We build grounds-care machines and sell them through dealers to landscaping contractors, road authorities and hire fleets. Customers now ask for a remote-controlled tracked slope mower, so that nobody has to walk or ride on a steep bank.

1. It cuts a swath of 530 mm. The operator sets the height of cut from the remote, at least from 40 to 100 mm.
2. It works up, down and across slopes of 30 degrees, turns on them, and holds still when the controls are released.
3. It travels at 2.5 km/h or more.
4. Power comes from a petrol engine of the 224 cc class that runs at 3,300 rpm at full throttle without load. Our dealers stock and service that class.
5. The electrical system is 24 V and recharges while the machine works. Our standard mains charger (24 V, 5 A, two-pole plug) must plug in without opening a cover.
6. Blade tips stay below 96.5 m/s (ANSI B71.1 and B71.4). Stones must be kept in, yet tall grass must reach the blade from the front.
7. A stop button on the machine, or loss of the radio link, stops travel and blade. The blade is at rest within 5 seconds.
8. Ready to work, it is at most 1.1 m long, 1.1 m wide and 550 mm high, to fit our customers' trailers and to pass under guard rails. It weighs no more than 200 kg.
9. It lives outdoors, in rain, wet clippings and dust, and is driven off kerbs.
10. Blade, batteries and track tension are looked after in the field with hand tools.
11. We expect to sell 800 a year. It is a mid-priced machine: cost matters, but a fleet must be able to repair it for years.

---

## What a 30 degree bank asks

I aim at 160 kg. With a rolling resistance of 0.1 and the track's cords running at 105 mm radius, a steady climb needs 160 × 9.81 × (sin 30° + 0.1 cos 30°) × 0.105 / 2 = 48 N m at each sprocket. For kerbs I take 3 g. Half the machine is 785 N, so one track may see 2.35 kN.

Sideways, the tipping edge is the track's outer edge, 490 mm from the middle. At 30° the centre of mass would have to lie 849 mm up to tip it, and the whole machine is only 492 mm high.

## Where engine, blade and drives go

| Choice | Taken | Alternative | Why it loses |
|---|---|---|---|
| Blade | one 530 mm blade on the crankshaft | two 270 mm blades on spindles | at 3,300 rpm their tips reach only 47 m/s, so they need a step-up drive and two more spindles |
| Engine | on the moving deck | on the chassis, with a belt to the deck | the deck moves 90 mm down and 48 mm forward, and the belt would have to follow |
| Track drive | electric gearmotors | shafts from the engine | the same movement needs telescopic shafts; a loop of cable takes it up |
| Sprocket | high, 274 mm above ground | at axle height | a 100 mm motor reaching 146 mm inboard meets the 592 mm deck, or sits behind it, 127 mm above ground in the clippings |
| Height of cut | parallel cranks | deck hinged at its rear | 90 mm at the blade's axis tilts the blade by 144 mm from front to rear |

## Blade speed and flying stones

At 265 mm radius and 3,300 rpm the tips run at 91.6 m/s. The governor is sealed to ±100 rpm, and 3,400 rpm gives 94.4 m/s.

The deck's rear wall and side skirts reach 13 mm below the blade. The front wall is only a 31 mm lip. Behind it hang 29 chains, 16 mm wide at 19.3 mm spacing, which part for grass.

The engine gives 12 N m, or 4.1 kW. A belt drives a 28 V, 45 A alternator at 4,400 rpm; at full output that takes at least 1.3 kW away from the blade.

## Track drives

| At each sprocket | Torque |
|---|---|
| Climbing 30° | 48 N m |
| The same while turning, outer track, friction 0.7: 48 + 0.7 × 1,359 N × 610 / (4 × 830) × 0.105 m | about 67 N m |
| Gearmotor, rated / peak | 58 / 130 N m |
| Spring brake, 4 N m through 40:1 | 160 N m |

The motor's 3,000 rpm gives 75 rpm at the sprocket. With 11 teeth at 60 mm that is 2.97 km/h. At peak torque the 20 mm shaft sees 83 MPa in torsion, not counting its keyway.

Both motors at rated torque draw 50 A, 5 A more than the alternator gives. Brake coils, lamps and contactor add about 2 A. Two 20 Ah batteries in series bridge these 7 A for less than 3 hours, so the mean draw over a day's mowing must be worked out; if it exceeds the alternator's output, a larger one is needed.

## Carrying tracks that hang outboard

Each track's centre line runs 100 mm outside its side plate, so a kerb puts 235 N m into the plate. A bare 3.42 mm plate over the 437 mm shelf would reach 276 MPa, above the 235 MPa yield of S235. Two ribs therefore take the moment up to the top rail. The front one is still too weak: with half the moment and half that plate, this rib, 7.94 mm thick and 11 mm deep, reaches about 250 MPa. It must be thickened before release. A liner closes that rail to a box, which carries the moment on to the front cross member. A 6.35 mm doubler backs the gearmotor.

Idlers slide in slots in the track beam. An M12 rod with two nuts sets each one. From the set position there are 14 mm of take-up in front and 22 mm behind before the inner nut starts to run off its rod.

## Lifting 50 kg and keeping it level

Deck, engine and blade come to about 50 kg, an estimate. On 150 mm arms they ask 73 N m at the top of travel. The actuators work at a lever of 121 mm there, so the pair pushes about 600 N, against 1,500 N rated for each. Self-locking screws hold the height. Tie rods turn the rear cranks with the front ones.

Across a slope the deck pushes 245 N sideways. At the lowest cuts it hangs below the side ribs, and the front lift arms take this across their flat: an estimated 120 MPa at the pivot hole, still to be tested. The inner corner of that crank has a 40 mm radius to keep the stress down.

## Pieces for 800 machines a year

At this volume laser-cut, folded and welded sheet needs no tools of its own but welding jigs. Only wheels and sprockets, with their hubs and rims, are cast.

| Pieces | Material | Process |
|---|---|---|
| Side plates, beams, deck, bulkhead, liners | S235, 2.66 to 3.42 mm | laser, fold, weld |
| Doublers, cranks, lugs, engine plate, stand seats | S235, 6.35 mm | laser; cranks also reamed, engine plate tapped |
| Rear box, hood, fascia | DC01, 1.52 mm | laser, fold |
| Bumper | S235 box tube | bend, drill |
| Idlers and rollers; sprockets | cast iron; ductile iron | sand cast, turn; sprockets also broached |
| Axles, spacers, engine pulley | 11SMnPb30 | turn; pulley also broached |
| Blade adapter | C45 | turn, broach |
| Blade | 42CrMo4 | laser, bend, harden, grind |
| Hatch gasket, battery pads | foam | die cut |

Engine, alternator, gearmotors, actuators, tracks, batteries, bearings, drivers and switches are bought.

## Wet electrics and a safe stop

Batteries, drivers and control board sit in the rear box. Its leads leave through sealed, keyed plugs. The three leads from the deck hang in open loops.

Key switch and stop button lie in series with the control supply. That supply holds off both track brakes and the engine's flywheel brake. Losing it closes all three and earths the ignition. A lost radio link makes the control board do the same.

## Building and servicing

1. Weld and coat the chassis.
2. Fit tensioners, wheels, gearmotors and sprockets, then the lift cranks.
3. Bolt on bumper and fascia.
4. Complete the deck on a bench, bring it in from below, and pin it.
5. Fit the electrics, hatch and hood, and lay on the tracks last.

The blade comes off with three bolts, and the batteries behind a hatch with ten screws. A new belt takes longer: the adapter's 88 mm flange does not pass the guard's 50 mm hole, so blade and adapter come off first.

During work on the blade the machine must never hang on a jack alone. Two notched plates, welded under the rear box, are fixed seats for a pair of rated stands; the front rests on the braked tracks. Stands set to about 380 mm tilt the machine 15° nose down and leave about 185 mm under the blade's bolts, which are reached from behind. Cut parallel to the box, a notch would bear on one edge of the stand's head and push the machine forward with up to 210 N at each seat. Each notch is therefore cut at 15°, so that its floor lies level on the head. Its lips reach 16 mm down in front of and behind a head up to 60 mm long, whose horns, up to 20 mm high, keep the plate from slipping off sideways. If the pair carried all 160 kg, each seat would take 785 N. A strip of the bare 2.66 mm floor, 100 mm wide, would reach 270 MPa, above its yield; the seat's plate reaches 71 MPa at most, where it is thinnest. The two add 0.5 kg, and before release they must be tried under full weight.

## Check against the brief

| Need | Verdict |
|---|---|
| Swath, height of cut | met: 530 mm nominal; 30 to 120 mm, from the remote |
| 30° slope: drives | met by calculation for climbing: 48 of 58 N m, or 52 at 171 kg; turns use the peak rating, and for how long they may is to be asked of the motor's maker; each brake holds 160 N m |
| 30° slope: grip, nose-up balance, engine oil supply | to be tested; I estimate tipping near 45° nose up |
| Speed | met: 2.97 km/h, with 2.5 asked |
| Engine, 24 V, charging | engine, 24 V and outside socket: met; recharging at work: to be tested, as both drives at rated torque draw more than the alternator gives, and its current at 4,400 rpm is to be checked on its curve |
| Tip speed | met at steady speed: 94.4 of 96.5 m/s at the governor's upper limit; overshoot when the load drops is to be tested |
| Stones | to be tested |
| Stop of travel and blade | to be tested; for the blade, 0.048 kg m² (estimate) × 346 rad/s / 6 N m = 2.8 s |
| Size | met: 976 × 980 × 492 mm over bolt heads and starter grip, within 1,100 × 1,100 × 550 mm |
| Mass | 160 kg specified, to be weighed |
| Wet and dust | to be tested |
| Kerbs | not met yet: the front ribs must be thickened, then the welded frame tested |
| Field service | batteries: met; blade: to be tested, as its bolts are reached only from below, with the machine on stands, whose seats are still to be tried under full weight; the belt is slow; track tension: to be tested, as the idlers' inner axle bolts must be reached between track and deck |
| Cost | not costed |
| Repair for years | not shown: bearings, belt and bolts are standard, but how long gearmotors, drivers and tracks can be had must be agreed with their suppliers |

Weak spots:

- A sum over the pieces suggests 171 kg. That is inside the limit, but above 192 kg a 30° climb would exceed the drives' rating. At 160 kg, 35° already takes 54 N m.
- The blade's flapping frequency probably meets twice its turning frequency between 2,600 and 2,950 rpm, at part throttle. The first run-up must look there. The control board must therefore allow only full throttle and an idle below this range, which isn't in the model yet. Before release a test must show how far thick grass pulls full throttle down; if load still holds the blade there, its thickness has to be worked out anew.
- The large laser-cut panels need their edges deburred by hand before coating.

design.py (build123d, millimetres) builds the pieces and their assembly, and ends with product, the parts list, where each made piece names the folder of its shop programs. Its other words: bodies: what moves as one, the first standing still; joins: how the copies of a body hold; joints: a tree, each at 0 in the pose drawn; loops: pins that close a linkage; couples: gears, screws, belts and cables; rolls: how it runs on the floor; cables: drawn only; order: each copy with the way it comes from, and how far; show: about six seconds of the product at work; along: threaded on before the wire is fixed; yearly: how many are made in a year; spec: the ratings, loads, sizes and flows of such a product; drives: what moves each axis; tools: tool points with their payload. Part 1 of 4:

FILE: design.py
"""Remote-controlled tracked slope mower: 224 cc, 530 mm cut, 24 V track drives. +x is forward, -y its right side."""
import functools
import math

from build123d import *


# ---------------------------------------------------------------- sizes
SIDES = (-1, 1)  # right, left
SKIN, LIGHT, MEDIUM, PLATE, HEAVY, LINK, WEB = 1.52, 1.9, 2.66, 3.42, 4.76, 6.35, 7.94
M4_CLEAR, M5_CLEAR, M6_CLEAR, M8_CLEAR, M10_CLEAR = 4.5, 5.5, 6.6, 9, 11
CLINCH = {5: (6.4, 8.7, 2), 6: (8.7, 11, 4)}  # clinch nuts: hole, body, height
CLINCH_HOLE = CLINCH[5][0]

# Tracks and wheels
TRACK_Y, TRACK_WIDTH, TRACK_PITCH, TRACK_LINKS = 415, 150, 60, 32
CARCASS, LUG, TREAD, CORD = 11, 15, 11, 10.5  # TREAD: a lug on the ground; CORD: from the running face to the steel cords
GUIDE_Y, GUIDE_HEIGHT = 27, 24
IDLER_R, ROLLER_R, RIM_WIDTH = 75, 60, 26
AXLE_Z = CARCASS + TREAD + IDLER_R
REAR_IDLER, FRONT_IDLER, ROLLER = (-301, AXLE_Z), (309, AXLE_Z), (0, AXLE_Z - IDLER_R + ROLLER_R - 0.5)  # the roller presses into the rubber
SPROCKET, TEETH, ROOT_R, TIP_R, TOOTH_WIDTH = (-205, 274), 11, 94.5, 112, 14
TOOTH_ANGLE, SPOKE_ANGLE = 5, 6  # the first tooth above level, and the first spoke from it
SPROCKET_HUB_R, SPROCKET_HUB_IN, SPROCKET_HUB_OUT, SPROCKET_SEAT = 23, 48, 14, 2  # along its axis, from the teeth
SPROCKET_BORE, SPROCKET_RECESS, SPROCKET_KEY, SPROCKET_KEYWAY, KEY_PLAY = 20, 30, 6, 12.8, 0.06  # DIN 6885 keyway, D10 in the hub
SPROCKET_KEY_LENGTH, SPROCKET_KEY_SEAT, SPROCKET_KEY_Z, HUB_WASHER = 45, SPROCKET_BORE / 2 - 3.5, -23.5, 4
BEARING_BORE, BEARING_OD, BEARING_WIDTH, BEARING_RING = 17, 40, 12, 24.4  # 6203-2RS
BEARING_SPAN, BEARING_LAND = 28, 35  # length and bore of the land that both bearings are pressed against
HUB_R, HUB_WIDTH, DRAFT, CAST_STOCK = 29, 54, 2, 2.5
BEARING_SEAT, LEAD_IN, EDGE_BREAK = BEARING_OD - 0.02, 0.8, 0.5  # N7 seat for the turning outer rings
BEAM_WIDTH, BEAM_BOTTOM, BEAM_TOP, BEAM_END, BEAM_TOP_END = 86, 62, 145, 354, 318
SLOT_FROM, SLOT_TO, SLOT_WIDTH = 253, 341, 17.4
WINDOW_X, WINDOW_WIDTH, WINDOW_SILL, WEB_X = 128.5, 57, 91, 126
WHEEL_SLOT, ROLLER_SLOT, IDLER_SLOT_FROM = 33, 100, 192
SPACER_OD, SPACER_BORE, SPACER_NOSE, SPACER_RELIEF = 31.75, 17.1, 24, 1.5  # the nose bears on the inner ring, the broad end on both sides of the slot
BEARING_OUT, STACK_PLAY = BEARING_SPAN / 2 + BEARING_WIDTH, 0.5  # the axle bolts draw the beam's cheeks onto the spacers
SPACER_LENGTH = (BEAM_WIDTH - 2 * PLATE - STACK_PLAY) / 2 - BEARING_OUT
AXLE_D, AXLE_COLLAR, AXLE_LENGTH, AXLE_THREAD, AXLE_DRILL = 16.98, 22, 77, 22, 27
AXLE_WASHER, AXLE_WASHER_D, AXLE_WASHER_BORE, SPIGOT_D, SPIGOT_LENGTH = 3, 34, 10.2, 17, 3
FORK_GAP, FORK_BACK, FORK_NOSE, FORK_HALF = 58, 82, 10, 24
ROD_RISE, ROD_LENGTH, ROD_HOLE, M12_NUT = 11, 130, 12.3, 10.8

# Chassis
SIDE_Y, RAIL_TOP, RAIL_EDGE, RAIL_BOTTOM, RAIL_FROM, FRONT_X = 315, 336, 283, 241, -146, 436
SHELF_Z, SHELF_FROM, SHELF_TO, GUSSET_X = 136, -215, 222, (-122, 163)
SPARE_HOLES = [(371, 266), (412, 276)]  # for front attachments
MOTOR_RISE, MOTOR_R = 80, 50
MOTOR = (SPROCKET[0], SPROCKET[1] + MOTOR_RISE)
GEAR_BOLTS = [(-52, 16), (52, 16), (-38, -48), (38, -48)]  # from the sprocket's axis
GEAR_EAR = 10
SIDE_INNER, RAIL_UNDER = SIDE_Y - PLATE, RAIL_TOP - PLATE
LINER_Y, LINER_Z, LINER_FROM, LINER_TO = 286, 290, GUSSET_X[0] - WEB / 2, FRONT_X - PLATE
LINER_X = (LINER_FROM + LINER_TO) / 2
RIB_FOOT, RIB_DEPTH, RIB_KNEE = 143, 11, 232  # below its knee the deck passes the rib
BRACE_Z, BRACE_LENGTH, BRACE_WIDTH = 238, 82, 125
DOUBLER_BOTTOM, DOUBLER_TOP = 166, 304
CLIP_HOLE, CLIP_REACH, CLIP_Y, RAIL_CLIP = 6.5, 5, 303.5, (-48, 295)  # push-mount cable ties
LINER_CLIPS = (-180, -60, 60, 180)  # from the liner's middle
CROSS_BOTTOM, CROSS_DEPTH = 294, 40
BUMPER_DEPTH, BUMPER_HEIGHT, BUMPER_WALL, BUMPER_CORNER = 19.05, 38.1, 2, 3
BUMPER_HALF, BUMPER_BEND, BUMPER_RETURN, BUMPER_BOLTS = 458, 64, 94, (-236, -188, 188, 236)
SLEEVE_HOLE, CRUSH_D, CRUSH_WALL, CRUSH_LENGTH = 16.5, 15.875, 2.4, BUMPER_DEPTH - BUMPER_WALL  # sleeves keep the bolts from crushing the tube
BUMPER_X, BUMPER_Z = FRONT_X + BUMPER_DEPTH / 2, RAIL_TOP - BUMPER_HEIGHT / 2

# Rear box, hood and fascia: sizes of the inner face
SEAM_X, BOX_REAR, BOX_FLOOR, BOX_TOP, CREASE_Z = -340, -504, 224, 440, 350
BOX_HALF, TOP_HALF, CORNER_X, TOP_REAR, CHAMFER_Z = SIDE_Y - SKIN, 256, -430, -469, 413
BEVEL = math.atan2(BOX_HALF - TOP_HALF, BOX_TOP - CREASE_Z)  # from upright
BULKHEAD_X = SEAM_X - MEDIUM  # its rear face
FLOOR_Z = BOX_FLOOR + MEDIUM
HATCH_HALF, HATCH_TOP, HATCH_LAP, HATCH_CORNER = 222, 397, 16, 10  # the opening, and the land round it
HATCH_Z, HATCH_HEIGHT = (HATCH_TOP + FLOOR_Z) / 2, HATCH_TOP - FLOOR_Z
HATCH_SCREWS = [(u * (HATCH_HALF + HATCH_LAP / 2) / 3, HATCH_Z + v * (HATCH_HEIGHT + HATCH_LAP) / 2) for v in (-1, 0, 1) for u in (-3, -1, 1, 3) if v or abs(u) == 3]
GASKET, GASKET_HOLE, HATCH_STOP, HATCH_STOP_D = 3.5, 7.5, 4, 7.1  # the hatch lands on standoffs when its gasket is squeezed by 30%
HATCH_X = BOX_REAR - HATCH_STOP  # its inner face
STAND_X, STAND_Y, STAND_NOTCH, STAND_WEB, STAND_LIP, STAND_TILT = -422, 240, 72, 30, 16, 15  # seats for a pair of stands; STAND_WEB: the metal over the notch's middle; STAND_TILT: nose down, on the stands
HOOD_GAP, HOOD_FRONT, HOOD_RIDGE, HOOD_BROW, HOOD_HEM = 2, -105, -168, 414, 392
NOTCH_HALF, NOTCH_REAR, ARCH_R = 152, -186, 57
HOOD_SCREW_X, HOOD_SCREW_Z, HOOD_TAB = -315, 368, (298, 360)
SOCKET, SOCKET_SCREWS, PANEL_HOLE = (-219, 384), 40, 22.3
SWITCH_X, SWITCH_PITCH, SWITCHES = -424, 74, 4
FASCIA_REAR, FASCIA_FRONT, FASCIA_TOP, FASCIA_HALF, FASCIA_SIDE = 390, 453.5, 408, 286, 310
FASCIA_FOOT = RAIL_TOP + SKIN
LAMP_Y, LAMP_Z, LAMP_SLOT, LAMP_BOLT_X, LAMP_BOLT_PITCH = 212, 357, 96, 408, 70
LAMP_BOLTS = [s * LAMP_Y + k * LAMP_BOLT_PITCH / 2 for s in SIDES for k in SIDES]

# Deck lift: each arm is (length, degrees forward of upright)
FRONT_PIVOT, REAR_PIVOT, ANCHOR, ANCHOR_BACK = (291, 267), (-50, 267), (27, 360), 23
ROD_ARM, TUBE_ARM = (125, 7.5), (138, 23)
TIE_ARM, DECK_ARM = (50, 15), (150, -99)
THROAT_R = 40  # between the front bell crank's head and its lift arm, which holds the deck sideways on a slope
PIVOT_PIN, LINK_PIN, EYE_PIN, BUSH_WALL, BUSH_PRESS = 16, 12, 8, 1, 0.06
PLAY, TIE_PLAY, HOLE_PLAY = 1.5, 0.4, 0.4  # between weldments, beside a tie rod, and round a pin; they outlast welding and powder coat
OUTER_CRANK_Y, BELL_CRANK_Y = 317.5, 278.5  # their facing sides
BOSS_D, BOSS_SPIGOT, BOSS_LENGTH = 28, 25, OUTER_CRANK_Y - BELL_CRANK_Y - 2 * (BUSH_WALL + PLAY)
BOSS_Y = (OUTER_CRANK_Y + BELL_CRANK_Y) / 2
ACTUATOR_Y, ACTUATOR_SHORT = (SIDE_Y + RAIL_EDGE) / 2, 190
TUBE_D, TUBE_WALL, TUBE_HALF, SLEEVE_D, SLEEVE_WALL = 22.225, 3.5, 333, 28.575, 3
LUG_Y, TIE_Y = (BELL_CRANK_Y - LINK - BUSH_WALL - play - LINK / 2 for play in (PLAY, TIE_PLAY))
LUG_TAB, LUG_TAB_DEPTH, LUG_TAB_PLAY, LUG_SLOT = 24, 3, 0.3, 2  # the rear pins may lie that far either way

# Deck, blade and engine
DECK_TOP, DECK_HALF, DECK_FRONT, DECK_REAR, SKIRT_Z, LIP_Z = 220, 296, 408, -322, 105, 189
DECK_UNDER = DECK_TOP - PLATE
PLATE_UNDER = DECK_UNDER - LINK
CUT_HEIGHT, CUT_LOWEST, CUT_HIGHEST = 118, 30, 120
CUT_WIDTH, BLADE_WIDTH, BLADE_EDGE, BLADE_BEVEL, BLADE_LAND, BLADE_BOLTS = 530, 60, 110, 30, 0.5, 64
BLADE_WASHER = (10.5, 34, 3)
ENGINE_RPM, GOVERNOR_TOLERANCE = 3300, 100  # top speed without load; it keeps the blade's tips under the 96.5 m/s of ANSI B71.1 and B71.4
ENGINE_TORQUE = 12  # N m at the governed speed
ENGINE_X, ENGINE_BOLT_CIRCLE = 10, 203
ENGINE_BOLTS = [(ENGINE_BOLT_CIRCLE / 2 * math.cos(math.radians(a)), ENGINE_BOLT_CIRCLE / 2 * math.sin(math.radians(a))) for a in (60, 180, 300)]
CRANK_D, CRANK_KEY, CRANK_KEYWAY, CRANK_SHOULDER, CRANK_END = 25, 8, 15.8, 204, 126  # DIN 6885 keyway
CRANK_KEY_HEIGHT, CRANK_KEY_LENGTH, CRANK_KEY_SEAT, CRANK_KEY_Z = 7, 50, CRANK_D / 2 - 4, 175
PULLEY_D, PULLEY_WIDTH, ALTERNATOR_PULLEY, BELT_CENTRES = 100, 28, 75, 220  # pitch diameters
BELT_WIDTH, BELT_HEIGHT, BELT_PITCH_DEPTH = 13, 8, 3.3  # ISO 4184 section A
GROOVE_ANGLE, GROOVE_DEPTH = 34, 12  # ISO 4183 section A, for pulleys up to 118 mm
SLACK_OFF, TAKE_UP = 18, 22  # the alternator's travel either way, ISO 155
BELT_Z = CRANK_SHOULDER - PULLEY_WIDTH / 2
ADAPTER_D, ADAPTER_FLANGE, ADAPTER_FLANGE_THICK = 44, 88, 10
ADAPTER_LENGTH = CRANK_SHOULDER - PULLEY_WIDTH - CUT_HEIGHT - HEAVY
ALTERNATOR_X, POST_Y, POST_LENGTH, POST_D, POST_WALL, ALTERNATOR_EAR = ENGINE_X - BELT_CENTRES, 95, 80, 19.05, 4.5, 14
GUARD_HALF, GUARD_DEPTH, GUARD_FLANGE, GUARD_REAR, GUARD_FRONT = 60, 44, 76, -290, 58
GUARD_BOLTS = [(x, s * 78) for x in (-170, -85) for s in SIDES]  # from the engine's axis
BAFFLE_R, BAFFLE_FROM, BAFFLE_ARC, BAFFLE_HEIGHT = 277.5, 45, 105, 108
CHAINS, CHAIN_SPACING, CHAIN_X, CHAIN_ROD = 29, 19.3, 386, 6.35
CHAIN_WIRE, CHAIN_PITCH, CHAIN_WIDTH, CHAIN_LINKS, HANGER_HALF = 4, 32, 16, 4, 285
HANGER_Z, CHAIN_ROD_Z, CHAIN_ROD_LENGTH, LIP_BOLT_Z = 191, 208.9, 2 * (DECK_HALF - PLATE) - 1, 204
LIP_BOLTS = [k * CHAIN_SPACING for k in (-13.5, -4.5, 4.5, 13.5)]
CHAIN_RIBS = [k * CHAIN_SPACING for k in (-8.5, -2.5, 2.5, 8.5)]

BATTERY, BATTERY_PAD, PAD_LENGTH, PAD_WIDTH, PAD_CORNER = (77, 181, 167), 10, 150, 40, 4
PAD_SQUEEZED = 0.7 * BATTERY_PAD  # the foam takes up the 2 mm by which a battery may be off size
BATTERY_X = HATCH_X + PAD_SQUEEZED + BATTERY[0] / 2
POLE_BACK, POLE_IN, POLE_STEP, POLE_THREAD, POLE_LUG = 28, 13, 18, 12, 2
POLE_Z = BATTERY[2] - POLE_STEP / 2
STRAP_HALF, STRAP_HEIGHT, STRAP_WIDTH, STRAP_LIP = BATTERY[1] + PAD_SQUEEZED, BATTERY[2] + PAD_SQUEEZED, 48, 22
BOARD, BOARD_CORNER, BOARD_Z, BOARD_THICK, STANDOFF = (150, 104), 3, 296, 1.6, 12
BOARD_SCREWS = [(u * (BOARD[0] / 2 - 5), v * (BOARD[1] / 2 - 5)) for u in (-1, 0, 1) for v in SIDES]
PLUGS = {"left lift": (-48, 43), "lamps": (-17, 43), "supply": (17, 43), "right lift": (48, 43), "engine": (-66, 10), "contactor": (66, -20),
         "left driver": (-50, -44), "receiver": (-20, -44), "button": (20, -44), "right driver": (50, -44)}
DRIVER, DRIVER_Y, DRIVER_Z = (100, 70, 42), 150, 272
CONTACTOR, RECEIVER = (0, 372), (144, 327)
CONTACTOR_SIZE, RECEIVER_SIZE, FUSE_SIZE = (70, 44, 40), (48, 30, 16), (30, 96, 22)
EAR, EAR_THICK, STUD_HEIGHT = 12, 3, 8
DRIVER_STUDS, CONTACTOR_STUDS = [(0, v) for v in (27, 9, -9, -27)], [(-20, -8), (20, -8), (-10, 13), (10, 13)]
FUSE_OUTLETS = {"control": -2, "charge": -16, "main": -62}  # on its outer side, from the pole's height
SMALL_SOCKET, LARGE_SOCKET = (16, 12, 10), (28, 22, 12)  # thread in the wall, the plug's thread, length from the seat
SMALL_PLUG, LARGE_PLUG = (15, 36), (28, 55)
LIFT_SOCKET, LAMP_SOCKET, ENGINE_SOCKET, CHARGE_INLET, VENT = (232, 290), (268, 290), (175, 398), (-215, 398), (-160, 415)
MOTOR_SOCKET, GENERATOR_SOCKET, ANTENNA_Y = (114, 362), (-100, 410), 120
LIFT_SOCKETS, MOTOR_SOCKETS = ([(s * y, z) for s in SIDES] for y, z in (LIFT_SOCKET, MOTOR_SOCKET))
SMALL_HOLES, LARGE_HOLES = [*LIFT_SOCKETS, LAMP_SOCKET, ENGINE_SOCKET, CHARGE_INLET], [*MOTOR_SOCKETS, GENERATOR_SOCKET]
SOCKET_PLAY, STANDOFF_HOLE, ANTENNA_STUD = 0.4, 4.2, 9
SEAL, SEAL_SQUEEZED = 1.5, 1.2  # rubber washers under sockets, vent and antenna
SOCKET_X = BULKHEAD_X - SEAL_SQUEEZED
MOTOR_CABLE, POWER_CABLE, LEAD = 13, 8, 5

UP, DOWN, AHEAD, BACK = (0, 0, 1), (0, 0, -1), (1, 0, 0), (-1, 0, 0)
ON_BASE, UNDER_BASE = (Align.CENTER, Align.CENTER, Align.MIN), (Align.CENTER, Align.CENTER, Align.MAX)


# ---------------------------------------------------------------- helpers
def tip(arm, pivot=(0, 0), turn=0):
    """The end of a crank arm in x and z."""
    angle = math.radians(arm[1] + turn)
    return pivot[0] + arm[0] * math.sin(angle), pivot[1] + arm[0] * math.cos(angle)


def polar(angle, radius):
    return radius * math.cos(math.radians(angle)), radius * math.sin(math.radians(angle))


def bevel_y(z):
    return TOP_HALF + (BOX_TOP - z) * math.tan(BEVEL)


def across(side):
    return 0, side, 0


def at(point, axis=UP, x=None):
    """A place whose z is the axis."""
    return Location(Plane(origin=point, z_dir=axis, x_dir=x or ((0, 1, 0) if abs(axis[0]) > 0.9 else AHEAD)))


def beside(xz, y, side, x=None):
    """A place y out from the middle, with z pointing to that side."""
    return at((xz[0], side * y, xz[1]), across(side), x)


def upright(xz, y):
    """The place of a flat link that stands fore and aft."""
    return at((xz[0], y, xz[1]), across(-1))


def wrap(wheels):
    """The taut line round circles (centre, radius) listed anticlockwise."""
    leaves = [math.atan2(b[1] - a[1], b[0] - a[0]) - math.acos((ra - rb) / math.dist(a, b)) for (a, ra), (b, rb) in zip(wheels, wheels[1:] + wheels[:1])]
    edges = []
    for k, wheel in enumerate(wheels):
        on = lambda w, angle: (w[0][0] + w[1] * math.cos(angle), w[0][1] + w[1] * math.sin(angle))
        arrives, turn = leaves[k - 1], (leaves[k] - leaves[k - 1]) % math.tau
        edges.append(Edge.make_three_point_arc(*(on(wheel, arrives + f * turn) for f in (0, 0.5, 1))))
        edges.append(Edge.make_line(on(wheel, leaves[k]), on(wheels[(k + 1) % len(wheels)], leaves[k])))
    return edges


def lobes(*circles):
    return Face(Wire(wrap(list(circles))))


def bent(points, thickness, radius=None):
    """The section of folded sheet: points are the corners of one face, and the metal lies to their left."""
    radius, points = radius or thickness, [Vector(p) for p in points]
    ways = [(b - a).normalized() for a, b in zip(points, points[1:])]
    lefts = [Vector(-w.Y, w.X) for w in ways]
    edges = [Edge.make_line(points[k], points[k] + lefts[k] * thickness) for k in (0, -1)]
    for depth in (0, thickness):
        last = points[0] + lefts[0] * depth
        for corner, a, b, na, nb in zip(points[1:], ways, ways[1:], lefts, lefts[1:]):
            to_centre = radius + thickness if a.cross(b).Z > 0 else -radius
            centre = corner + (na + nb) * (to_centre / (1 + na.dot(nb)))
            arc = [centre + n * (depth - to_centre) for n in (na, (na + nb).normalized(), nb)]
            edges += [Edge.make_line(last, arc[0]), Edge.make_three_point_arc(*arc)]
            last = arc[2]
        edges.append(Edge.make_line(last, points[-1] + lefts[-1] * depth))
    face = Face(Wire.combine(edges)[0])
    return face if face.normal_at().Z > 0 else -face


def folded(facets, thickness, relief=1.5, seam=0.25):
    """Sheet laid on the outside of facets. Each facet is bent from the first one before it that it meets; its other edges are seams."""
    normals = [f.normal_at() for f in facets]
    corners = [[Vector(v) for v in f.vertices()] for f in facets]
    panels, bends = list(facets), []
    for j in range(1, len(facets)):
        hinged = False
        for i in range(j):
            ends = [p for p in corners[j] if any((p - q).length < 1e-4 for q in corners[i])]
            if len(ends) != 2:
                continue
            angle = normals[i].get_angle(normals[j])
            back = seam if hinged else thickness * math.tan(math.radians(angle / 2))
            along = normals[i].cross(normals[j]).normalized()
            for k in (i, j):
                panels[k] -= Face.make_rect((ends[1] - ends[0]).length + 6 * back, 2 * back, Plane((ends[0] + ends[1]) / 2, along, normals[k]))
            if not hinged:
                bends.append((i, j, ends[0] - (normals[i] + normals[j]) * (thickness / (1 + normals[i].dot(normals[j]))), along, angle))
            hinged = True
    for k, points in enumerate(corners):
        for p in points:
            if sum(any((p - q).length < 1e-4 for q in others) for others in corners) > 2:
                panels[k] -= Face(Wire.make_circle(relief, Plane(p, z_dir=normals[k])))
    solids = [Solid.extrude(p.face(), n * thickness) for p, n in zip(panels, normals)]
    for i, j, centre, along, angle in bends:
        spans = [[(Vector(v) - centre).dot(along) for v in panels[k].vertices() if (Vector(v) - centre - normals[k] * thickness).cross(along).length < 1e-4] for k in (i, j)]
        a, b = (centre + along * s + normals[i] * thickness for s in (max(map(min, spans)), min(map(max, spans))))
        solids.append(Solid.revolve(Face(Wire.make_polygon([a, b, b + normals[i] * thickness, a + normals[i] * thickness])), angle, Axis(centre, along)))
    return solids[0].fuse(*solids[1:]).clean()


def facets_near(core, *points):
    return [min(core.faces(), key=lambda f: f.distance_to(p)) for p in points]


def turned(outline):
    """A body of revolution about z, from (radius, z) corners."""
    return Solid.revolve(Face(Wire.make_polygon([(r, 0, z) for r, z in outline])), 360, Axis.Z)


def block(x, y, z, radius=0, axis=Axis.Z):
    """A box between pairs of coordinates, with its edges along one axis (None: all edges) rounded."""
    box = Solid.make_box(x[1] - x[0], y[1] - y[0], z[1] - z[0], Plane((x[0], y[0], z[0])))
    return box.fillet(radius, box.edges().filter_by(axis) if axis else box.edges()) if radius else box


def key_slot(key, depth, z):
    return block((0, depth), (-(key + KEY_PLAY) / 2, (key + KEY_PLAY) / 2), z)


def rod(start, axis, diameter, length):
    return Solid.make_cylinder(diameter / 2, length, Plane(start, z_dir=axis))


# ---------------------------------------------------------------- chassis
def make_side_plate(side):
    """Origin on its outer face. The top flange is the rail; the bottom one reaches out to the track beam."""
    with BuildPart() as plate:
        with BuildSketch(Plane.YZ):
            add(bent([(TRACK_Y - BEAM_WIDTH / 2 - SIDE_Y, SHELF_Z), (0, SHELF_Z), (0, RAIL_TOP), (RAIL_EDGE - SIDE_Y, RAIL_TOP)], PLATE))
        extrude(amount=FRONT_X, both=True)
        with BuildSketch(Plane.XZ) as outline:
            Polygon((SEAM_X, BOX_FLOOR), (SHELF_FROM - 20, SHELF_Z + 20), (SHELF_FROM, SHELF_Z + 20), (SHELF_FROM, 0), (SHELF_TO, 0), (SHELF_TO, RAIL_BOTTOM), (FRONT_X - 36, RAIL_BOTTOM),
                    (FRONT_X, RAIL_BOTTOM + 14), (FRONT_X, BOX_TOP), (RAIL_FROM, BOX_TOP), (RAIL_FROM, RAIL_TOP - 15), (SEAM_X, RAIL_TOP - 15), align=None)
            fillet(outline.vertices().sort_by_distance((SHELF_TO, RAIL_BOTTOM))[0], 28)
            fillet(outline.vertices().sort_by_distance((SHELF_FROM, SHELF_Z + 20))[0], 6)
        extrude(amount=TRACK_WIDTH, both=True, mode=Mode.INTERSECT)
        add(block((SEAM_X, MOTOR[0]), (-PLATE, 0), (RAIL_TOP - 15, CREASE_Z - 1)))  # closes the side under the hood
        with BuildSketch(Plane.XZ):
            with Locations(MOTOR):
                Circle(MOTOR_R + 1)
            with Locations(FRONT_PIVOT, REAR_PIVOT):
                Circle(BOSS_SPIGOT / 2 + 0.15)
            with Locations(*SPARE_HOLES):
                Circle(6.5)
            with Locations(SPROCKET), Locations(*GEAR_BOLTS):
                Circle(M8_CLEAR / 2)
        extrude(amount=PLATE, mode=Mode.SUBTRACT)
        add(rod((RAIL_CLIP[0], RAIL_CLIP[1] - SIDE_Y, RAIL_TOP), DOWN, CLIP_HOLE, PLATE), mode=Mode.SUBTRACT)  # tie of the actuator's lead
        if side < 0:
            mirror(about=Plane.XZ, mode=Mode.REPLACE)
    return plate.part


def make_doubler():
    """Inside the side plate, where the track's pull on the overhung sprocket would bend it."""
    with BuildPart() as doubler:
        with BuildSketch() as outline:
            Polygon((SEAM_X, BOX_FLOOR + 6), (SHELF_FROM - 18, DOUBLER_BOTTOM), (LINER_FROM, DOUBLER_BOTTOM), (LINER_FROM, DOUBLER_TOP), (SEAM_X, DOUBLER_TOP), align=None)
            with Locations(MOTOR):
                Circle(MOTOR_R + 9, mode=Mode.SUBTRACT)
            fillet(outline.vertices(), 8)
            with Locations(SPROCKET), Locations(*GEAR_BOLTS):
                Circle(M8_CLEAR / 2 + 0.5, mode=Mode.SUBTRACT)
        extrude(amount=LINK / 2, both=True)
    return doubler.part


def make_rail_liner():
    """Closes the rail to a box, which carries the track's tilting moment forward to the cross member; origin on its heel."""
    with BuildPart() as liner:
        with BuildSketch(Plane.YZ):
            add(bent([(0, RAIL_UNDER - LINER_Z), (0, 0), (SIDE_INNER - LINER_Y, 0)], PLATE))
        extrude(amount=(LINER_TO - LINER_FROM) / 2, both=True)
        with BuildSketch():
            with Locations(*[(x, CLIP_Y - LINER_Y) for x in LINER_CLIPS]):
                Circle(CLIP_HOLE / 2)  # for ties, or as drains
        extrude(amount=PLATE, mode=Mode.SUBTRACT)
    return liner.part


def make_side_rib():
    """Stands inside the side plate, behind a gusset, and reaches up to the rail's box; origin on the ground under the plate's inner face."""
    head = SIDE_INNER - LINER_Y - PLATE
    with BuildPart() as rib:
        with BuildSketch():
            Polygon((-RIB_DEPTH + 3, RIB_FOOT), (0, RIB_FOOT), (0, LINER_Z), (-head, LINER_Z), (-head, LINER_Z - 20), (-RIB_DEPTH, RIB_KNEE), (-RIB_DEPTH, RIB_FOOT + 12), align=None)
        extrude(amount=WEB / 2, both=True)
    return rib.part


def make_knee_brace():
    """Lies level in the corner of bulkhead and doubler."""
    with BuildPart() as brace:
        with BuildSketch():
            Polygon((0, 8), (8, 0), (BRACE_LENGTH, 0), (BRACE_LENGTH, 10), (10, BRACE_WIDTH), (0, BRACE_WIDTH), align=None)
        extrude(amount=HEAVY / 2, both=True)
    return brace.part


def make_track_beam():
    """Origin over the track's middle line; the tensioner windows are on the -y side."""
    half, end_r = BEAM_WIDTH / 2, AXLE_Z - BEAM_BOTTOM
    with BuildPart() as beam:
        with BuildSketch(Plane.YZ):
            add(bent([(half, BEAM_BOTTOM), (half, BEAM_TOP), (-half, BEAM_TOP), (-half, BEAM_BOTTOM)], PLATE))
        extrude(amount=BEAM_END, both=True)
        with BuildSketch(Plane.XZ):
            with Locations((0, AXLE_Z)):
                SlotOverall(2 * BEAM_END, 2 * end_r)
                Rectangle(2 * BEAM_TOP_END, BEAM_TOP, align=(Align.CENTER, Align.MIN))
            with Locations(*[(s * (SLOT_FROM + SLOT_TO) / 2, AXLE_Z) for s in SIDES]):
                SlotOverall(SLOT_TO - SLOT_FROM, SLOT_WIDTH, mode=Mode.SUBTRACT)
            with Locations(ROLLER):
                Circle(SLOT_WIDTH / 2, mode=Mode.SUBTRACT)
        extrude(amount=half, both=True, mode=Mode.INTERSECT)
        with BuildSketch(Plane.XZ.offset(half)):
            with Locations(*[(s * WINDOW_X, WINDOW_SILL) for s in SIDES]):
                RectangleRounded(WINDOW_WIDTH, BEAM_TOP, 8, align=(Align.CENTER, Align.MIN))
        extrude(amount=-3 * PLATE, mode=Mode.SUBTRACT)
        with BuildSketch(Plane.XY.offset(BEAM_TOP)):
            with Locations(*[(s * WINDOW_X, 5) for s in SIDES]):
                RectangleRounded(WINDOW_WIDTH, BEAM_WIDTH, 8, align=(Align.CENTER, Align.MAX))
            RectangleRounded(ROLLER_SLOT, WHEEL_SLOT, 7)
            with Locations(*[(s * BEAM_END, 0) for s in SIDES]):
                RectangleRounded(2 * (BEAM_END - IDLER_SLOT_FROM), WHEEL_SLOT, 7)
        extrude(amount=-PLATE, mode=Mode.SUBTRACT)
    return beam.part


def make_beam_web():
    """Origin on the tension rod's axis."""
    top = BEAM_TOP - PLATE - AXLE_Z - ROD_RISE
    with BuildPart() as web:
        with BuildSketch():
            with Locations((0, top)):
                RectangleRounded(BEAM_WIDTH - 2 * PLATE - 0.2, BEAM_TOP - BEAM_BOTTOM - 10, 4.5, align=(Align.CENTER, Align.MAX))
            Circle(6.5, mode=Mode.SUBTRACT)
        extrude(amount=WEB / 2, both=True)
    return web.part


def make_gusset():
    """Origin in the corner of side plate and shelf."""
    shelf, step = TRACK_Y - BEAM_WIDTH / 2 - SIDE_Y, BEAM_TOP - SHELF_Z
    with BuildPart() as gusset:
        with BuildSketch():
            Polygon((0, 5), (5, 0), (shelf, 0), (shelf, step), (shelf + 14, step), (shelf + 14, step + 6), (6, 72), (0, 72), align=None)
        extrude(amount=HEAVY / 2, both=True)
    return gusset.part


def make_cross_member():
    """Origin on its top front edge; it lies behind the bumper."""
    with BuildPart() as member:
        with BuildSketch(Plane.XZ):
            add(bent([(0, CROSS_BOTTOM - RAIL_TOP), (0, 0), (-CROSS_DEPTH, 0)], PLATE))
        extrude(amount=SIDE_Y - PLATE, both=True)
        for s in SIDES:  # clears the rails
            add(block((-CROSS_DEPTH, 0), sorted((s * (RAIL_EDGE - 0.2), s * SIDE_Y)), (-3 * PLATE, 0)), mode=Mode.SUBTRACT)
        for y in BUMPER_BOLTS:
            add(rod((0, y, BUMPER_Z - RAIL_TOP), BACK, M10_CLEAR, PLATE), mode=Mode.SUBTRACT)
        for y in LAMP_BOLTS:
            add(rod((LAMP_BOLT_X - FRONT_X, y, 0), DOWN, M6_CLEAR + 0.4, PLATE), mode=Mode.SUBTRACT)
    return member.part


def make_pivot_boss():
    """Its shoulder stops on the side plate's inner face."""
    r, spigot, bore, half, shoulder = BOSS_D / 2, BOSS_SPIGOT / 2, PIVOT_PIN / 2 + BUSH_WALL, BOSS_LENGTH / 2, SIDE_INNER - BOSS_Y
    with BuildPart() as boss:  # H7 seat for two flanged bushes
        add(turned([(bore, LEAD_IN - half), (bore + LEAD_IN, -half), (r - EDGE_BREAK, -half), (r, EDGE_BREAK - half), (r, shoulder), (spigot, shoulder),
                    (spigot, half - EDGE_BREAK), (spigot - EDGE_BREAK, half), (bore + LEAD_IN, half), (bore, half - LEAD_IN)]))
    return boss.part


def make_actuator_anchor():
    """Origin on the pin; its cheeks straddle the rail."""
    half, rear, front, top, foot = (SIDE_Y - RAIL_EDGE) / 2 + MEDIUM, -ANCHOR_BACK, 12, 12, RAIL_TOP - ANCHOR[1]
    with BuildPart() as anchor:
        with BuildSketch():
            add(bent([(front, half), (rear, half), (rear, -half), (front, -half)], MEDIUM))
        extrude(amount=-3 * foot, both=True)
        with BuildSketch(Plane.XZ) as outline:
            Polygon((rear, foot), (rear + 4 * MEDIUM, foot), (rear + 4 * MEDIUM, foot - 12), (front, foot - 12), (front, top), (rear, top), align=None)
            fillet(outline.vertices().group_by(Axis.X)[-1], 6)
            Circle(EYE_HOLE / 2, mode=Mode.SUBTRACT)
        extrude(amount=half, both=True, mode=Mode.INTERSECT)
    return anchor.part


def make_bumper():
    """Origin on the tube's centre line."""
    with BuildPart() as bumper:
        with BuildLine() as path:
            FilletPolyline((-BUMPER_RETURN, -BUMPER_HALF), (0, -BUMPER_HALF), (0, BUMPER_HALF), (-BUMPER_RETURN, BUMPER_HALF), radius=BUMPER_BEND)
        with BuildSketch(Plane.YZ.offset(-BUMPER_RETURN)):
            with Locations((-BUMPER_HALF, 0)):
                RectangleRounded(BUMPER_DEPTH, BUMPER_HEIGHT, BUMPER_CORNER)
                RectangleRounded(BUMPER_DEPTH - 2 * BUMPER_WALL, BUMPER_HEIGHT - 2 * BUMPER_WALL, BUMPER_CORNER - BUMPER_WALL, mode=Mode.SUBTRACT)
        sweep(path=path.line)
        for y in BUMPER_BOLTS:
            add([rod((0, y, 0), AHEAD, M10_CLEAR, BUMPER_DEPTH), rod((0, y, 0), BACK, SLEEVE_HOLE, BUMPER_DEPTH)], mode=Mode.SUBTRACT)
    return bumper.part


def make_bumper_sleeve():
    return make_tube(CRUSH_D, CRUSH_WALL, CRUSH_LENGTH)


def make_bumper_cap():
    with BuildPart() as cap:
        with BuildSketch():
            RectangleRounded(BUMPER_DEPTH - 1, BUMPER_HEIGHT - 1, BUMPER_CORNER - 0.5)
        extrude(amount=LIGHT)
    return cap.part


# ---------------------------------------------------------------- rear box, hood and fascia
def faceted_core(side_view, front_half, plan_half=None):
    """The room inside a faceted shell, from its side view (x, z) and the left halves of its front view (y, z) and plan (x, y)."""
    with BuildPart() as core:
        with BuildSketch(Plane.XZ):
            Polygon(*side_view, align=None)
        extrude(amount=TRACK_Y, both=True)
        with BuildSketch(Plane.YZ):
            Polygon(*front_half, *[(-y, z) for y, z in front_half[::-1]], align=None)
        extrude(amount=2 * TRACK_Y, both=True, mode=Mode.INTERSECT)
        if plan_half:
            with BuildSketch():
                Polygon(*plan_half, *[(x, -y) for x, y in plan_half[::-1]], align=None)
            extrude(amount=2 * TRACK_Y, both=True, mode=Mode.INTERSECT)
    return core.part


BOX_SECTION = [(BOX_HALF, BOX_FLOOR), (BOX_HALF, CREASE_Z), (TOP_HALF, BOX_TOP)]
BOX_MIDDLE = (CORNER_X + SEAM_X) / 2


@functools.cache
def box_core():
    return faceted_core([(SEAM_X, BOX_FLOOR), (SEAM_X, BOX_TOP), (TOP_REAR, BOX_TOP), (BOX_REAR, CHAMFER_Z), (BOX_REAR, BOX_FLOOR)], BOX_SECTION,
                        [(SEAM_X, BOX_HALF), (CORNER_X, BOX_HALF), (BOX_REAR, bevel_y(CHAMFER_Z))])


def bevel_plane(side, x, z):
    """On the inner face of the sloping side of box and hood."""
    return Plane((x, side * bevel_y(z), z), x_dir=AHEAD, z_dir=(0, side * math.cos(BEVEL), math.sin(BEVEL)))


def hatch_land(hole):
    """The land round the battery opening, with the holes of the hatch's screws; its y is the height above the ground."""
    with BuildSketch() as land:
        with Locations((0, HATCH_Z)):
            RectangleRounded(2 * (HATCH_HALF + HATCH_LAP), HATCH_HEIGHT + 2 * HATCH_LAP, HATCH_CORNER)
        with Locations(*HATCH_SCREWS):
            Circle(hole / 2, mode=Mode.SUBTRACT)
    return land.sketch


def make_box_wall():
    corner = ((CORNER_X + BOX_REAR) / 2, (BOX_HALF + bevel_y(CHAMFER_Z)) / 2)
    facets = facets_near(box_core(), (BOX_REAR, 0, CREASE_Z), *[(corner[0], s * corner[1], RAIL_BOTTOM) for s in SIDES], *[(BOX_MIDDLE, s * BOX_HALF, RAIL_BOTTOM) for s in SIDES])
    with BuildPart() as wall:
        add(folded(facets, SKIN))
        with BuildSketch(Plane.YZ.offset(BOX_REAR)):  # the gasket's land goes on below the floor
            add(hatch_land(HATCH_STOP_D))
        extrude(amount=-SKIN)
        with BuildSketch(Plane.YZ.offset(BOX_REAR)):  # battery opening
            with Locations((0, HATCH_Z)):
                RectangleRounded(2 * HATCH_HALF, HATCH_HEIGHT, HATCH_CORNER)
            with Locations(*HATCH_SCREWS):
                Circle(HATCH_STOP_D / 2)
        extrude(amount=-SKIN, mode=Mode.SUBTRACT)
    return wall.part


ANTENNA_SEAT = Plane(((TOP_REAR + BOX_REAR) / 2, ANTENNA_Y, (BOX_TOP + CHAMFER_Z) / 2), across(1), (CHAMFER_Z - BOX_TOP, 0, TOP_REAR - BOX_REAR))  # on the inner face


def make_box_top():
    facets = facets_near(box_core(), (BOX_MIDDLE, 0, BOX_TOP), ((TOP_REAR + BOX_REAR) / 2, 0, (BOX_TOP + CHAMFER_Z) / 2), *[bevel_plane(s, BOX_MIDDLE, HOOD_HEM).origin for s in SIDES])
    with BuildPart() as top:
        add(folded(facets, SKIN))
        with BuildSketch(Plane.XY.offset(BOX_TOP)):
            with Locations(*[(SWITCH_X, -k * SWITCH_PITCH) for k in range(SWITCHES)]):
                Circle(PANEL_HOLE / 2)  # 22 mm panel units, IEC 60947-5-1
        extrude(amount=SKIN, mode=Mode.SUBTRACT)
        with BuildSketch(ANTENNA_SEAT):
            Circle((SMALL_SOCKET[0] + SOCKET_PLAY) / 2)
        extrude(amount=SKIN, mode=Mode.SUBTRACT)
    return top.part


def unit_screws(centre, pitch):
    return [(centre[0] + s * pitch / 2, centre[1]) for s in SIDES]


UNIT_SCREWS = [p for centre, size in (*[((s * DRIVER_Y, DRIVER_Z), DRIVER) for s in SIDES], (CONTACTOR, CONTACTOR_SIZE)) for p in unit_screws(centre, size[0] + EAR)]
RECEIVER_SCREWS = unit_screws(RECEIVER, RECEIVER_SIZE[0] + EAR)


def make_bulkhead():
    """The floor and front wall of the rear box, which tie the side plates together."""
    with BuildPart() as bulkhead:
        with BuildSketch(Plane.XZ):
            add(bent([(BOX_REAR, BOX_FLOOR), (SEAM_X, BOX_FLOOR), (SEAM_X, BOX_TOP)], MEDIUM))
        extrude(amount=SIDE_Y, both=True)
        add(box_core(), mode=Mode.INTERSECT)
        fillet(bulkhead.edges().filter_by(Axis.X).group_by(Axis.Z)[-1], 2 * SKIN)
        fillet([e for s in SIDES for e in bulkhead.edges().filter_by(Axis.Z).sort_by_distance((CORNER_X, s * BOX_HALF, BOX_FLOOR))[:1]], 2 * SKIN)
        with BuildSketch(Plane.YZ.offset(SEAM_X)):
            with Locations(*UNIT_SCREWS, *RECEIVER_SCREWS):
                Circle(CLINCH_HOLE / 2)
            with Locations(*[(u, BOARD_Z + v) for u, v in BOARD_SCREWS]):
                Circle(STANDOFF_HOLE / 2)
            for holes, size in (([*SMALL_HOLES, VENT], SMALL_SOCKET), (LARGE_HOLES, LARGE_SOCKET)):
                with Locations(*holes):
                    Circle((size[0] + SOCKET_PLAY) / 2)
        extrude(amount=-MEDIUM, mode=Mode.SUBTRACT)
        with BuildSketch(Plane.XY.offset(BOX_FLOOR)):
            with Locations(*[(BOX_MIDDLE, s * TOP_HALF) for s in SIDES]):
                Circle(3)  # drain
        extrude(amount=MEDIUM, mode=Mode.SUBTRACT)
    return bulkhead.part


def make_battery_hatch():
    with BuildPart() as hatch:
        extrude(hatch_land(M5_CLEAR + 0.3), amount=LIGHT)
    return hatch.part


def make_stand_seat():
    """Runs fore and aft under the box's floor. Its notch takes the head of a stand, and lies level when the machine is tilted on it; origin on the floor over the notch."""
    rear, front, half, tilt = BOX_REAR + 4 - STAND_X, SEAM_X - 6 - STAND_X, STAND_NOTCH / 2, math.radians(STAND_TILT)
    corners = [(u * math.cos(tilt) - v * math.sin(tilt), u * math.sin(tilt) + v * math.cos(tilt) - STAND_WEB) for u, v in ((-half, -STAND_LIP), (-half, 0), (half, 0), (half, -STAND_LIP))]
    (rear_lip, rear_foot), (front_lip, front_foot) = corners[0], corners[-1]
    with BuildPart() as seat:
        with BuildSketch() as outline:
            Polygon((rear, 0), (rear, -10), (rear_lip - 16, rear_foot), *corners, (front_lip + 16, front_foot), (front, -10), (front, 0), align=None)
            fillet(outline.vertices().filter_by(lambda v: v.Y < -1), 3)
        extrude(amount=LINK / 2, both=True)
    return seat.part


def make_hatch_gasket():
    with BuildPart() as gasket:  # closed-cell foam
        with BuildSketch():
            add(hatch_land(GASKET_HOLE))
            with Locations((0, HATCH_Z)):
                RectangleRounded(2 * HATCH_HALF, HATCH_HEIGHT, HATCH_CORNER, mode=Mode.SUBTRACT)
        extrude(amount=GASKET)
    return gasket.part


def make_battery_strap():
    """A welded-in bridge that the batteries slide under, up to its lip; origin on the floor under the lip."""
    room, middle = block((-STRAP_WIDTH, 0), (-STRAP_HALF, STRAP_HALF), (0, STRAP_HEIGHT)), -STRAP_WIDTH / 2
    with BuildPart() as strap:
        add(folded(facets_near(room, (middle, 0, STRAP_HEIGHT), *[(middle, s * STRAP_HALF, STRAP_LIP) for s in SIDES], (0, 0, STRAP_LIP)), MEDIUM, relief=6))
        add(block((0, MEDIUM), (-STRAP_HALF, STRAP_HALF), (0, STRAP_HEIGHT - STRAP_LIP)), mode=Mode.SUBTRACT)
    return strap.part


def make_battery_stop():
    """An angle that the batteries stand against; origin on its heel."""
    with BuildPart() as stop:
        with BuildSketch(Plane.XZ):
            add(bent([(0, 14), (0, 0), (20, 0)], LIGHT))
        extrude(amount=BATTERY[1] - 30, both=True)
    return stop.part


def make_battery_pad():
    with BuildPart() as pad:  # behind, above and beside each battery
        with BuildSketch():
            RectangleRounded(PAD_LENGTH, PAD_WIDTH, PAD_CORNER)
        extrude(amount=BATTERY_PAD)
    return pad.part

def make_hood():
    rear, (socket_y, socket_z) = SEAM_X + HOOD_GAP, SOCKET
    with BuildPart() as core:
        add(faceted_core([(rear, CREASE_Z), (HOOD_FRONT, CREASE_Z), (HOOD_FRONT, HOOD_BROW), (HOOD_RIDGE, BOX_TOP), (rear, BOX_TOP)], BOX_SECTION))
        add(block((NOTCH_REAR, 0), (-NOTCH_HALF, NOTCH_HALF), (0, 2 * BOX_TOP), 10), mode=Mode.SUBTRACT)  # round the engine
        with BuildSketch(Plane.YZ.offset(HOOD_FRONT)) as opening:
            foot, knee = HOOD_TAB[0] - 8, HOOD_TAB[0] - 30
            Polygon((foot, CREASE_Z), (knee, HOOD_HEM), (socket_y + 34, HOOD_HEM), (socket_y + 30, socket_z - 20), (socket_y - 30, socket_z - 20), (socket_y - 34, HOOD_HEM),
                    (-knee, HOOD_HEM), (-foot, CREASE_Z), align=None)
            fillet(opening.vertices().filter_by(lambda v: v.Y > CREASE_Z + 1), 6)
        extrude(amount=-1, mode=Mode.SUBTRACT)
    slope = ((HOOD_RIDGE + HOOD_FRONT) / 2, (BOX_TOP + HOOD_BROW) / 2)
    facets = facets_near(core.part, (NOTCH_REAR - 50, 0, BOX_TOP), *[(slope[0], s * socket_y, slope[1]) for s in SIDES],
                         *[bevel_plane(s, HOOD_RIDGE, HOOD_HEM).origin for s in SIDES], *[(HOOD_FRONT, s * socket_y, HOOD_BROW - 10) for s in SIDES])
    with BuildPart() as hood:
        add(folded(facets, SKIN))
        for s in SIDES:
            with BuildSketch(bevel_plane(s, MOTOR[0], CREASE_Z)):  # arch over the drive motor
                SlotOverall(2 * (MOTOR[1] + ARCH_R - CREASE_Z) / math.cos(BEVEL), 2 * ARCH_R, rotation=90)
            extrude(amount=2 * SKIN, both=True, mode=Mode.SUBTRACT)
            with BuildSketch(bevel_plane(s, HOOD_SCREW_X, HOOD_SCREW_Z)):
                Circle(M6_CLEAR / 2 + 0.7)
            extrude(amount=SKIN, mode=Mode.SUBTRACT)
        with BuildSketch(Plane.YZ.offset(HOOD_FRONT)):
            with Locations(SOCKET):
                Circle(PANEL_HOLE / 2)
            with Locations(*unit_screws(SOCKET, SOCKET_SCREWS)):
                Circle(M4_CLEAR / 2)
            with Locations(*[(s * HOOD_TAB[0], HOOD_TAB[1]) for s in SIDES]):
                Circle(CLINCH_HOLE / 2)
        extrude(amount=SKIN, mode=Mode.SUBTRACT)
    return hood.part


def make_hood_lug():
    """Welded to the bulkhead under the hood's side; origin on its M6 hole."""
    with BuildPart() as lug:
        with BuildSketch() as outline:
            with Locations((SEAM_X - HOOD_SCREW_X, 0)):
                Rectangle(HOOD_SCREW_X - SEAM_X + 14, 28, align=(Align.MIN, Align.CENTER))
            fillet(outline.vertices().group_by(Axis.X)[-1], 8)
            Circle(3, mode=Mode.SUBTRACT)
        extrude(amount=-LINK)
    return lug.part


def make_hood_tab():
    """Stands on the rail in front of the hood's leg; origin on its slot."""
    with BuildPart() as tab:
        with BuildSketch() as outline:
            with Locations((0, RAIL_TOP - HOOD_TAB[1])):
                Rectangle(21, HOOD_TAB[1] - RAIL_TOP + 11, align=(Align.CENTER, Align.MIN))
            fillet(outline.vertices().group_by(Axis.Y)[-1], 5)
            SlotOverall(11, 6, mode=Mode.SUBTRACT)
        extrude(amount=PLATE)
    return tab.part


FASCIA_RIDGE, FASCIA_BROW, FASCIA_CORNER, FASCIA_CREASE = (416, 404), 376, 417, 361


@functools.cache
def fascia_core():
    return faceted_core([(FASCIA_REAR, FASCIA_FOOT), (FASCIA_FRONT, FASCIA_FOOT), (FASCIA_FRONT, FASCIA_BROW), FASCIA_RIDGE, (FASCIA_REAR, FASCIA_TOP)],
                        [(FASCIA_SIDE, FASCIA_FOOT), (FASCIA_SIDE, FASCIA_CREASE), (FASCIA_HALF - 4, FASCIA_TOP)],
                        [(FASCIA_FRONT, FASCIA_HALF), (FASCIA_CORNER, FASCIA_SIDE), (FASCIA_REAR, FASCIA_SIDE)])


def make_fascia():
    facets = facets_near(fascia_core(), (FASCIA_FRONT, 0, LAMP_Z), (FRONT_X, 0, HOOD_HEM), (LAMP_BOLT_X, 0, FASCIA_TOP), (LAMP_BOLT_X, 0, FASCIA_FOOT))
    with BuildPart() as fascia:
        add(folded(facets, SKIN))
        with BuildSketch(Plane.YZ.offset(FASCIA_FRONT)):
            with Locations(*[(s * LAMP_Y, LAMP_Z) for s in SIDES]), GridLocations(0, 10, 1, 3):
                SlotOverall(LAMP_SLOT, 6.5)
        extrude(amount=SKIN, mode=Mode.SUBTRACT)
        for y in LAMP_BOLTS:
            add(rod((LAMP_BOLT_X, y, FASCIA_FOOT), DOWN, M6_CLEAR + 0.4, SKIN), mode=Mode.SUBTRACT)
    return fascia.part


def make_fascia_end(side):
    facets = facets_near(fascia_core(), (LAMP_BOLT_X, FASCIA_SIDE, LAMP_Z - 10), (FRONT_X, FASCIA_SIDE - 12, LAMP_Z), (LAMP_BOLT_X, FASCIA_SIDE - 14, FASCIA_BROW + 9))
    with BuildPart() as end:
        add(folded(facets, SKIN))
        if side < 0:
            mirror(about=Plane.XZ, mode=Mode.REPLACE)
    return end.part


# ---------------------------------------------------------------- running gear
def wheel_casting(radius, stock=0):
    """The wheel as cast, with stock on the tread and on the hub's ends: rim, web and hub, drafted from the middle plane."""
    lean, rim, web, hub, tread = math.tan(math.radians(DRAFT)), RIM_WIDTH / 2, 4, HUB_WIDTH / 2 + stock, radius + CAST_STOCK
    half = [(tread - rim * lean, rim), (radius - 11, rim), (radius - 13, web), (HUB_R + 2, web), (HUB_R + 2 - (hub - web) * 2 * lean, hub), (0, hub)]
    with BuildPart() as casting:
        with BuildSketch(Plane.XZ) as section:
            Polygon((tread, 0), *half, *[(r, -z) for r, z in half[::-1]], align=None)
            fillet(section.vertices().filter_by(lambda v: v.X > radius and abs(v.Y) > 1), 7)
            fillet(section.vertices().filter_by(lambda v: v.X < radius - 10 and 1 < abs(v.Y) < rim + 1), 3.5)
        revolve(axis=Axis.Z)
    return casting.part


def make_wheel(radius):
    seat, land, end = BEARING_SEAT / 2, BEARING_LAND / 2, HUB_WIDTH / 2
    half = [(land, BEARING_SPAN / 2), (seat, BEARING_SPAN / 2), (seat, end - LEAD_IN), (seat + LEAD_IN, end), (0, end)]
    with BuildPart() as wheel:
        add(wheel_casting(radius))
        Cylinder(radius, HUB_WIDTH, mode=Mode.INTERSECT)
        add(turned(half + [(r, -z) for r, z in half[::-1]]), mode=Mode.SUBTRACT)
    return wheel.part


def make_idler():
    return make_wheel(IDLER_R)


def make_roller():
    return make_wheel(ROLLER_R)


def sprocket_casting(stock=0):
    """The sprocket as cast, with stock on the hub's ends; z points outward from the middle of the teeth."""
    window_r, spoke, lean = 73, 14.5, math.tan(math.radians(DRAFT))
    half = [(ROOT_R - 9 * lean, 9), (87, 9), (85.5, 14), (78, 14), (76, 7)]
    out, inward = SPROCKET_HUB_OUT + stock, SPROCKET_HUB_IN + stock
    with BuildPart() as casting:
        with BuildSketch(Plane.XZ) as section:
            Polygon((ROOT_R, 0), *half, (SPROCKET_HUB_R + 0.5, 7), (SPROCKET_HUB_R + 0.5 - (out - 7) * lean, out), (0, out), (0, -inward),
                    (SPROCKET_HUB_R + 0.5 - (inward - 7) * lean, -inward), (SPROCKET_HUB_R + 0.5, -7), *[(r, -z) for r, z in half[::-1]], align=None)
            fillet(section.vertices().filter_by(lambda v: abs(abs(v.Y) - 14) < 0.1 and v.X > window_r), 2.5)
            fillet(section.vertices().filter_by(lambda v: 6 < abs(v.Y) < 10 and SPROCKET_HUB_R < v.X < ROOT_R - 5), 2)
        revolve(axis=Axis.Z)
        with BuildSketch() as teeth:
            with PolarLocations(0, TEETH):
                Polygon((ROOT_R - 4, -14), (TIP_R, -7), (TIP_R, 7), (ROOT_R - 4, 14), align=None)
            fillet(teeth.vertices().filter_by(lambda v: math.hypot(v.X, v.Y) > ROOT_R), 3.5)
        extrude(amount=TOOTH_WIDTH / 2, both=True, taper=2 * DRAFT)
        with BuildSketch() as windows:
            Circle(window_r)
            Circle(SPROCKET_HUB_R + 5, mode=Mode.SUBTRACT)
            with PolarLocations(0, 2, start_angle=SPOKE_ANGLE, angular_range=180):
                Rectangle(2 * ROOT_R, 2 * spoke, mode=Mode.SUBTRACT)
            fillet(windows.vertices().filter_by(lambda v: math.hypot(v.X, v.Y) > window_r - 1), 8)
            fillet(windows.vertices().filter_by(lambda v: math.hypot(v.X, v.Y) < SPROCKET_HUB_R + 6), 3)
        extrude(amount=8, both=True, taper=-DRAFT, mode=Mode.SUBTRACT)
    return casting.part


def make_sprocket():
    bore, recess = SPROCKET_BORE / 2, SPROCKET_RECESS / 2
    with BuildPart() as sprocket:
        add(sprocket_casting())
        add(turned([(0, -SPROCKET_HUB_IN), (bore + LEAD_IN, -SPROCKET_HUB_IN), (bore, LEAD_IN - SPROCKET_HUB_IN), (bore, SPROCKET_SEAT), (recess, SPROCKET_SEAT),
                    (recess, SPROCKET_HUB_OUT - LEAD_IN), (recess + LEAD_IN, SPROCKET_HUB_OUT), (0, SPROCKET_HUB_OUT)]), mode=Mode.SUBTRACT)
        add(key_slot(SPROCKET_KEY, SPROCKET_KEYWAY, (-SPROCKET_HUB_IN, SPROCKET_SEAT)), mode=Mode.SUBTRACT)
    return sprocket.part


def make_axle():
    r, end = AXLE_D / 2, AXLE_LENGTH / 2
    half = [(0, end - AXLE_DRILL - 1.55), (4.25, end - AXLE_DRILL), (4.25, end - AXLE_THREAD), (5, end - AXLE_THREAD), (5, end), (r - LEAD_IN, end), (r, end - LEAD_IN),
            (r, BEARING_SPAN / 2), (AXLE_COLLAR / 2, BEARING_SPAN / 2)]
    with BuildPart() as axle:  # g6 in the bearings, which stop on its collar; tapped M10 at both ends
        add(turned(half + [(x, -z) for x, z in half[::-1]]))
    return axle.part


def make_axle_spacer():
    """Origin on its nose."""
    r, bore, nose = SPACER_OD / 2, SPACER_BORE / 2, SPACER_NOSE / 2
    with BuildPart() as spacer:
        add(turned([(bore, LEAD_IN), (bore + LEAD_IN, 0), (nose, 0), (nose, SPACER_RELIEF), (r - EDGE_BREAK, SPACER_RELIEF), (r, SPACER_RELIEF + EDGE_BREAK),
                    (r, SPACER_LENGTH - EDGE_BREAK), (r - EDGE_BREAK, SPACER_LENGTH), (bore, SPACER_LENGTH)]))
    return spacer.part


def make_axle_washer():
    """Origin on the beam's cheek; its spigot rides in the slot."""
    r, bore, spigot = AXLE_WASHER_D / 2, AXLE_WASHER_BORE / 2, SPIGOT_D / 2
    with BuildPart() as washer:
        add(turned([(bore, -SPIGOT_LENGTH), (spigot - EDGE_BREAK, -SPIGOT_LENGTH), (spigot, EDGE_BREAK - SPIGOT_LENGTH), (spigot, 0), (r, 0),
                    (r, AXLE_WASHER - EDGE_BREAK), (r - EDGE_BREAK, AXLE_WASHER), (bore, AXLE_WASHER)]))
    return washer.part


def make_fork_leg():
    """Origin on the axle, which its notch pushes toward +x."""
    with BuildPart() as leg:
        with BuildSketch() as outline:
            Polygon((-FORK_BACK, -FORK_HALF), (FORK_NOSE, -FORK_HALF), (FORK_NOSE, FORK_HALF), (-FORK_BACK, FORK_HALF), align=None)
            fillet(outline.vertices().group_by(Axis.X)[-1], 4)
            SlotCenterPoint((FORK_NOSE, 0), (0, 0), SPACER_OD + HOLE_PLAY, mode=Mode.SUBTRACT)
        extrude(amount=HEAVY / 2, both=True)
    return leg.part


def make_fork_yoke():
    """Origin where the tension rod ends in it."""
    with BuildPart() as yoke:
        with BuildSketch():
            with Locations((0, -ROD_RISE)):
                RectangleRounded(FORK_GAP + 4 * HEAVY, 2 * FORK_HALF + 4, 2)
            Circle(ROD_HOLE / 2, mode=Mode.SUBTRACT)
        extrude(amount=-WEB)
    return yoke.part


def make_track():
    """Rubber track with steel cords, as it lies on its wheels; origin on the ground under the roller."""
    line = [Plane.XZ * e for e in wrap([(SPROCKET, ROOT_R + CORD), (REAR_IDLER, IDLER_R + CORD), (FRONT_IDLER, IDLER_R + CORD)])]
    loop, half, rib, face = sum(e.length for e in line), TRACK_WIDTH / 2, 11, CARCASS - CORD
    start = line[0] @ 0 - Vector(SPROCKET[0], 0, SPROCKET[1])
    first_tooth = math.radians((TOOTH_ANGLE - math.degrees(math.atan2(start.Z, start.X))) % (360 / TEETH)) * (ROOT_R + CORD)

    def station(s):
        s %= loop
        for edge in line:
            if s <= edge.length:
                way = edge % (s / edge.length)
                return Plane(edge @ (s / edge.length), x_dir=way, z_dir=(way.Z, 0, -way.X))
            s -= edge.length

    section = [(rib - 2, face + 8), (rib + 2, face), (half, face), (half, -CORD + 4), (GUIDE_Y + 14, -CORD)]
    section = Face(Wire.make_polygon([(0, y, z) for y, z in section + [(-y, z) for y, z in section[::-1]]]))
    with BuildPart() as tread:
        with BuildSketch(Plane.XY.offset(face + LUG)):
            Polygon((10, 19), (11, 30), (6, 41), (5, 52), (9, 63), (9, 74), (1, 74), (0, 64), (-5, 55), (-15, 52), (-15, 44), (-5, 40), (1, 29), (2, 19), align=None)
        extrude(amount=-LUG - 3, taper=-23)
        Box(TRACK_WIDTH, TRACK_WIDTH, TRACK_WIDTH, mode=Mode.INTERSECT)
        mirror(about=Plane.XZ)
    with BuildPart() as guide:
        with Locations((0, 0, 2 - CORD)):
            Cone(5, 11.5, GUIDE_HEIGHT + 2, align=UNDER_BASE)
    with BuildPart() as pocket:
        with BuildSketch(Plane.XZ):
            Polygon((-18, -CORD - 2), (18, -CORD - 2), (10, face + 6.8), (7, face + 6.8), (7, face + 9), (-7, face + 9), (-7, face + 6.8), (-10, face + 6.8), align=None)
        extrude(amount=TOOTH_WIDTH / 2 + 1, both=True)
    pitch = loop / TRACK_LINKS
    bars = [station(first_tooth + (k + 0.5) * pitch) for k in range(TRACK_LINKS)]
    with BuildPart() as track:
        sweep(station(0) * section, path=Wire(line), is_frenet=False)
        add([bar * lug for bar in bars for lug in tread.solids()] + [bar * Pos(0, s * GUIDE_Y) * guide.part for bar in bars for s in SIDES])
        add([station(first_tooth + k * pitch) * pocket.part for k in range(TRACK_LINKS)], mode=Mode.SUBTRACT)
        Box(3 * BEAM_END, 2 * TRACK_WIDTH, TREAD, align=UNDER_BASE, mode=Mode.SUBTRACT)  # the weight flattens the tread
    return track.part
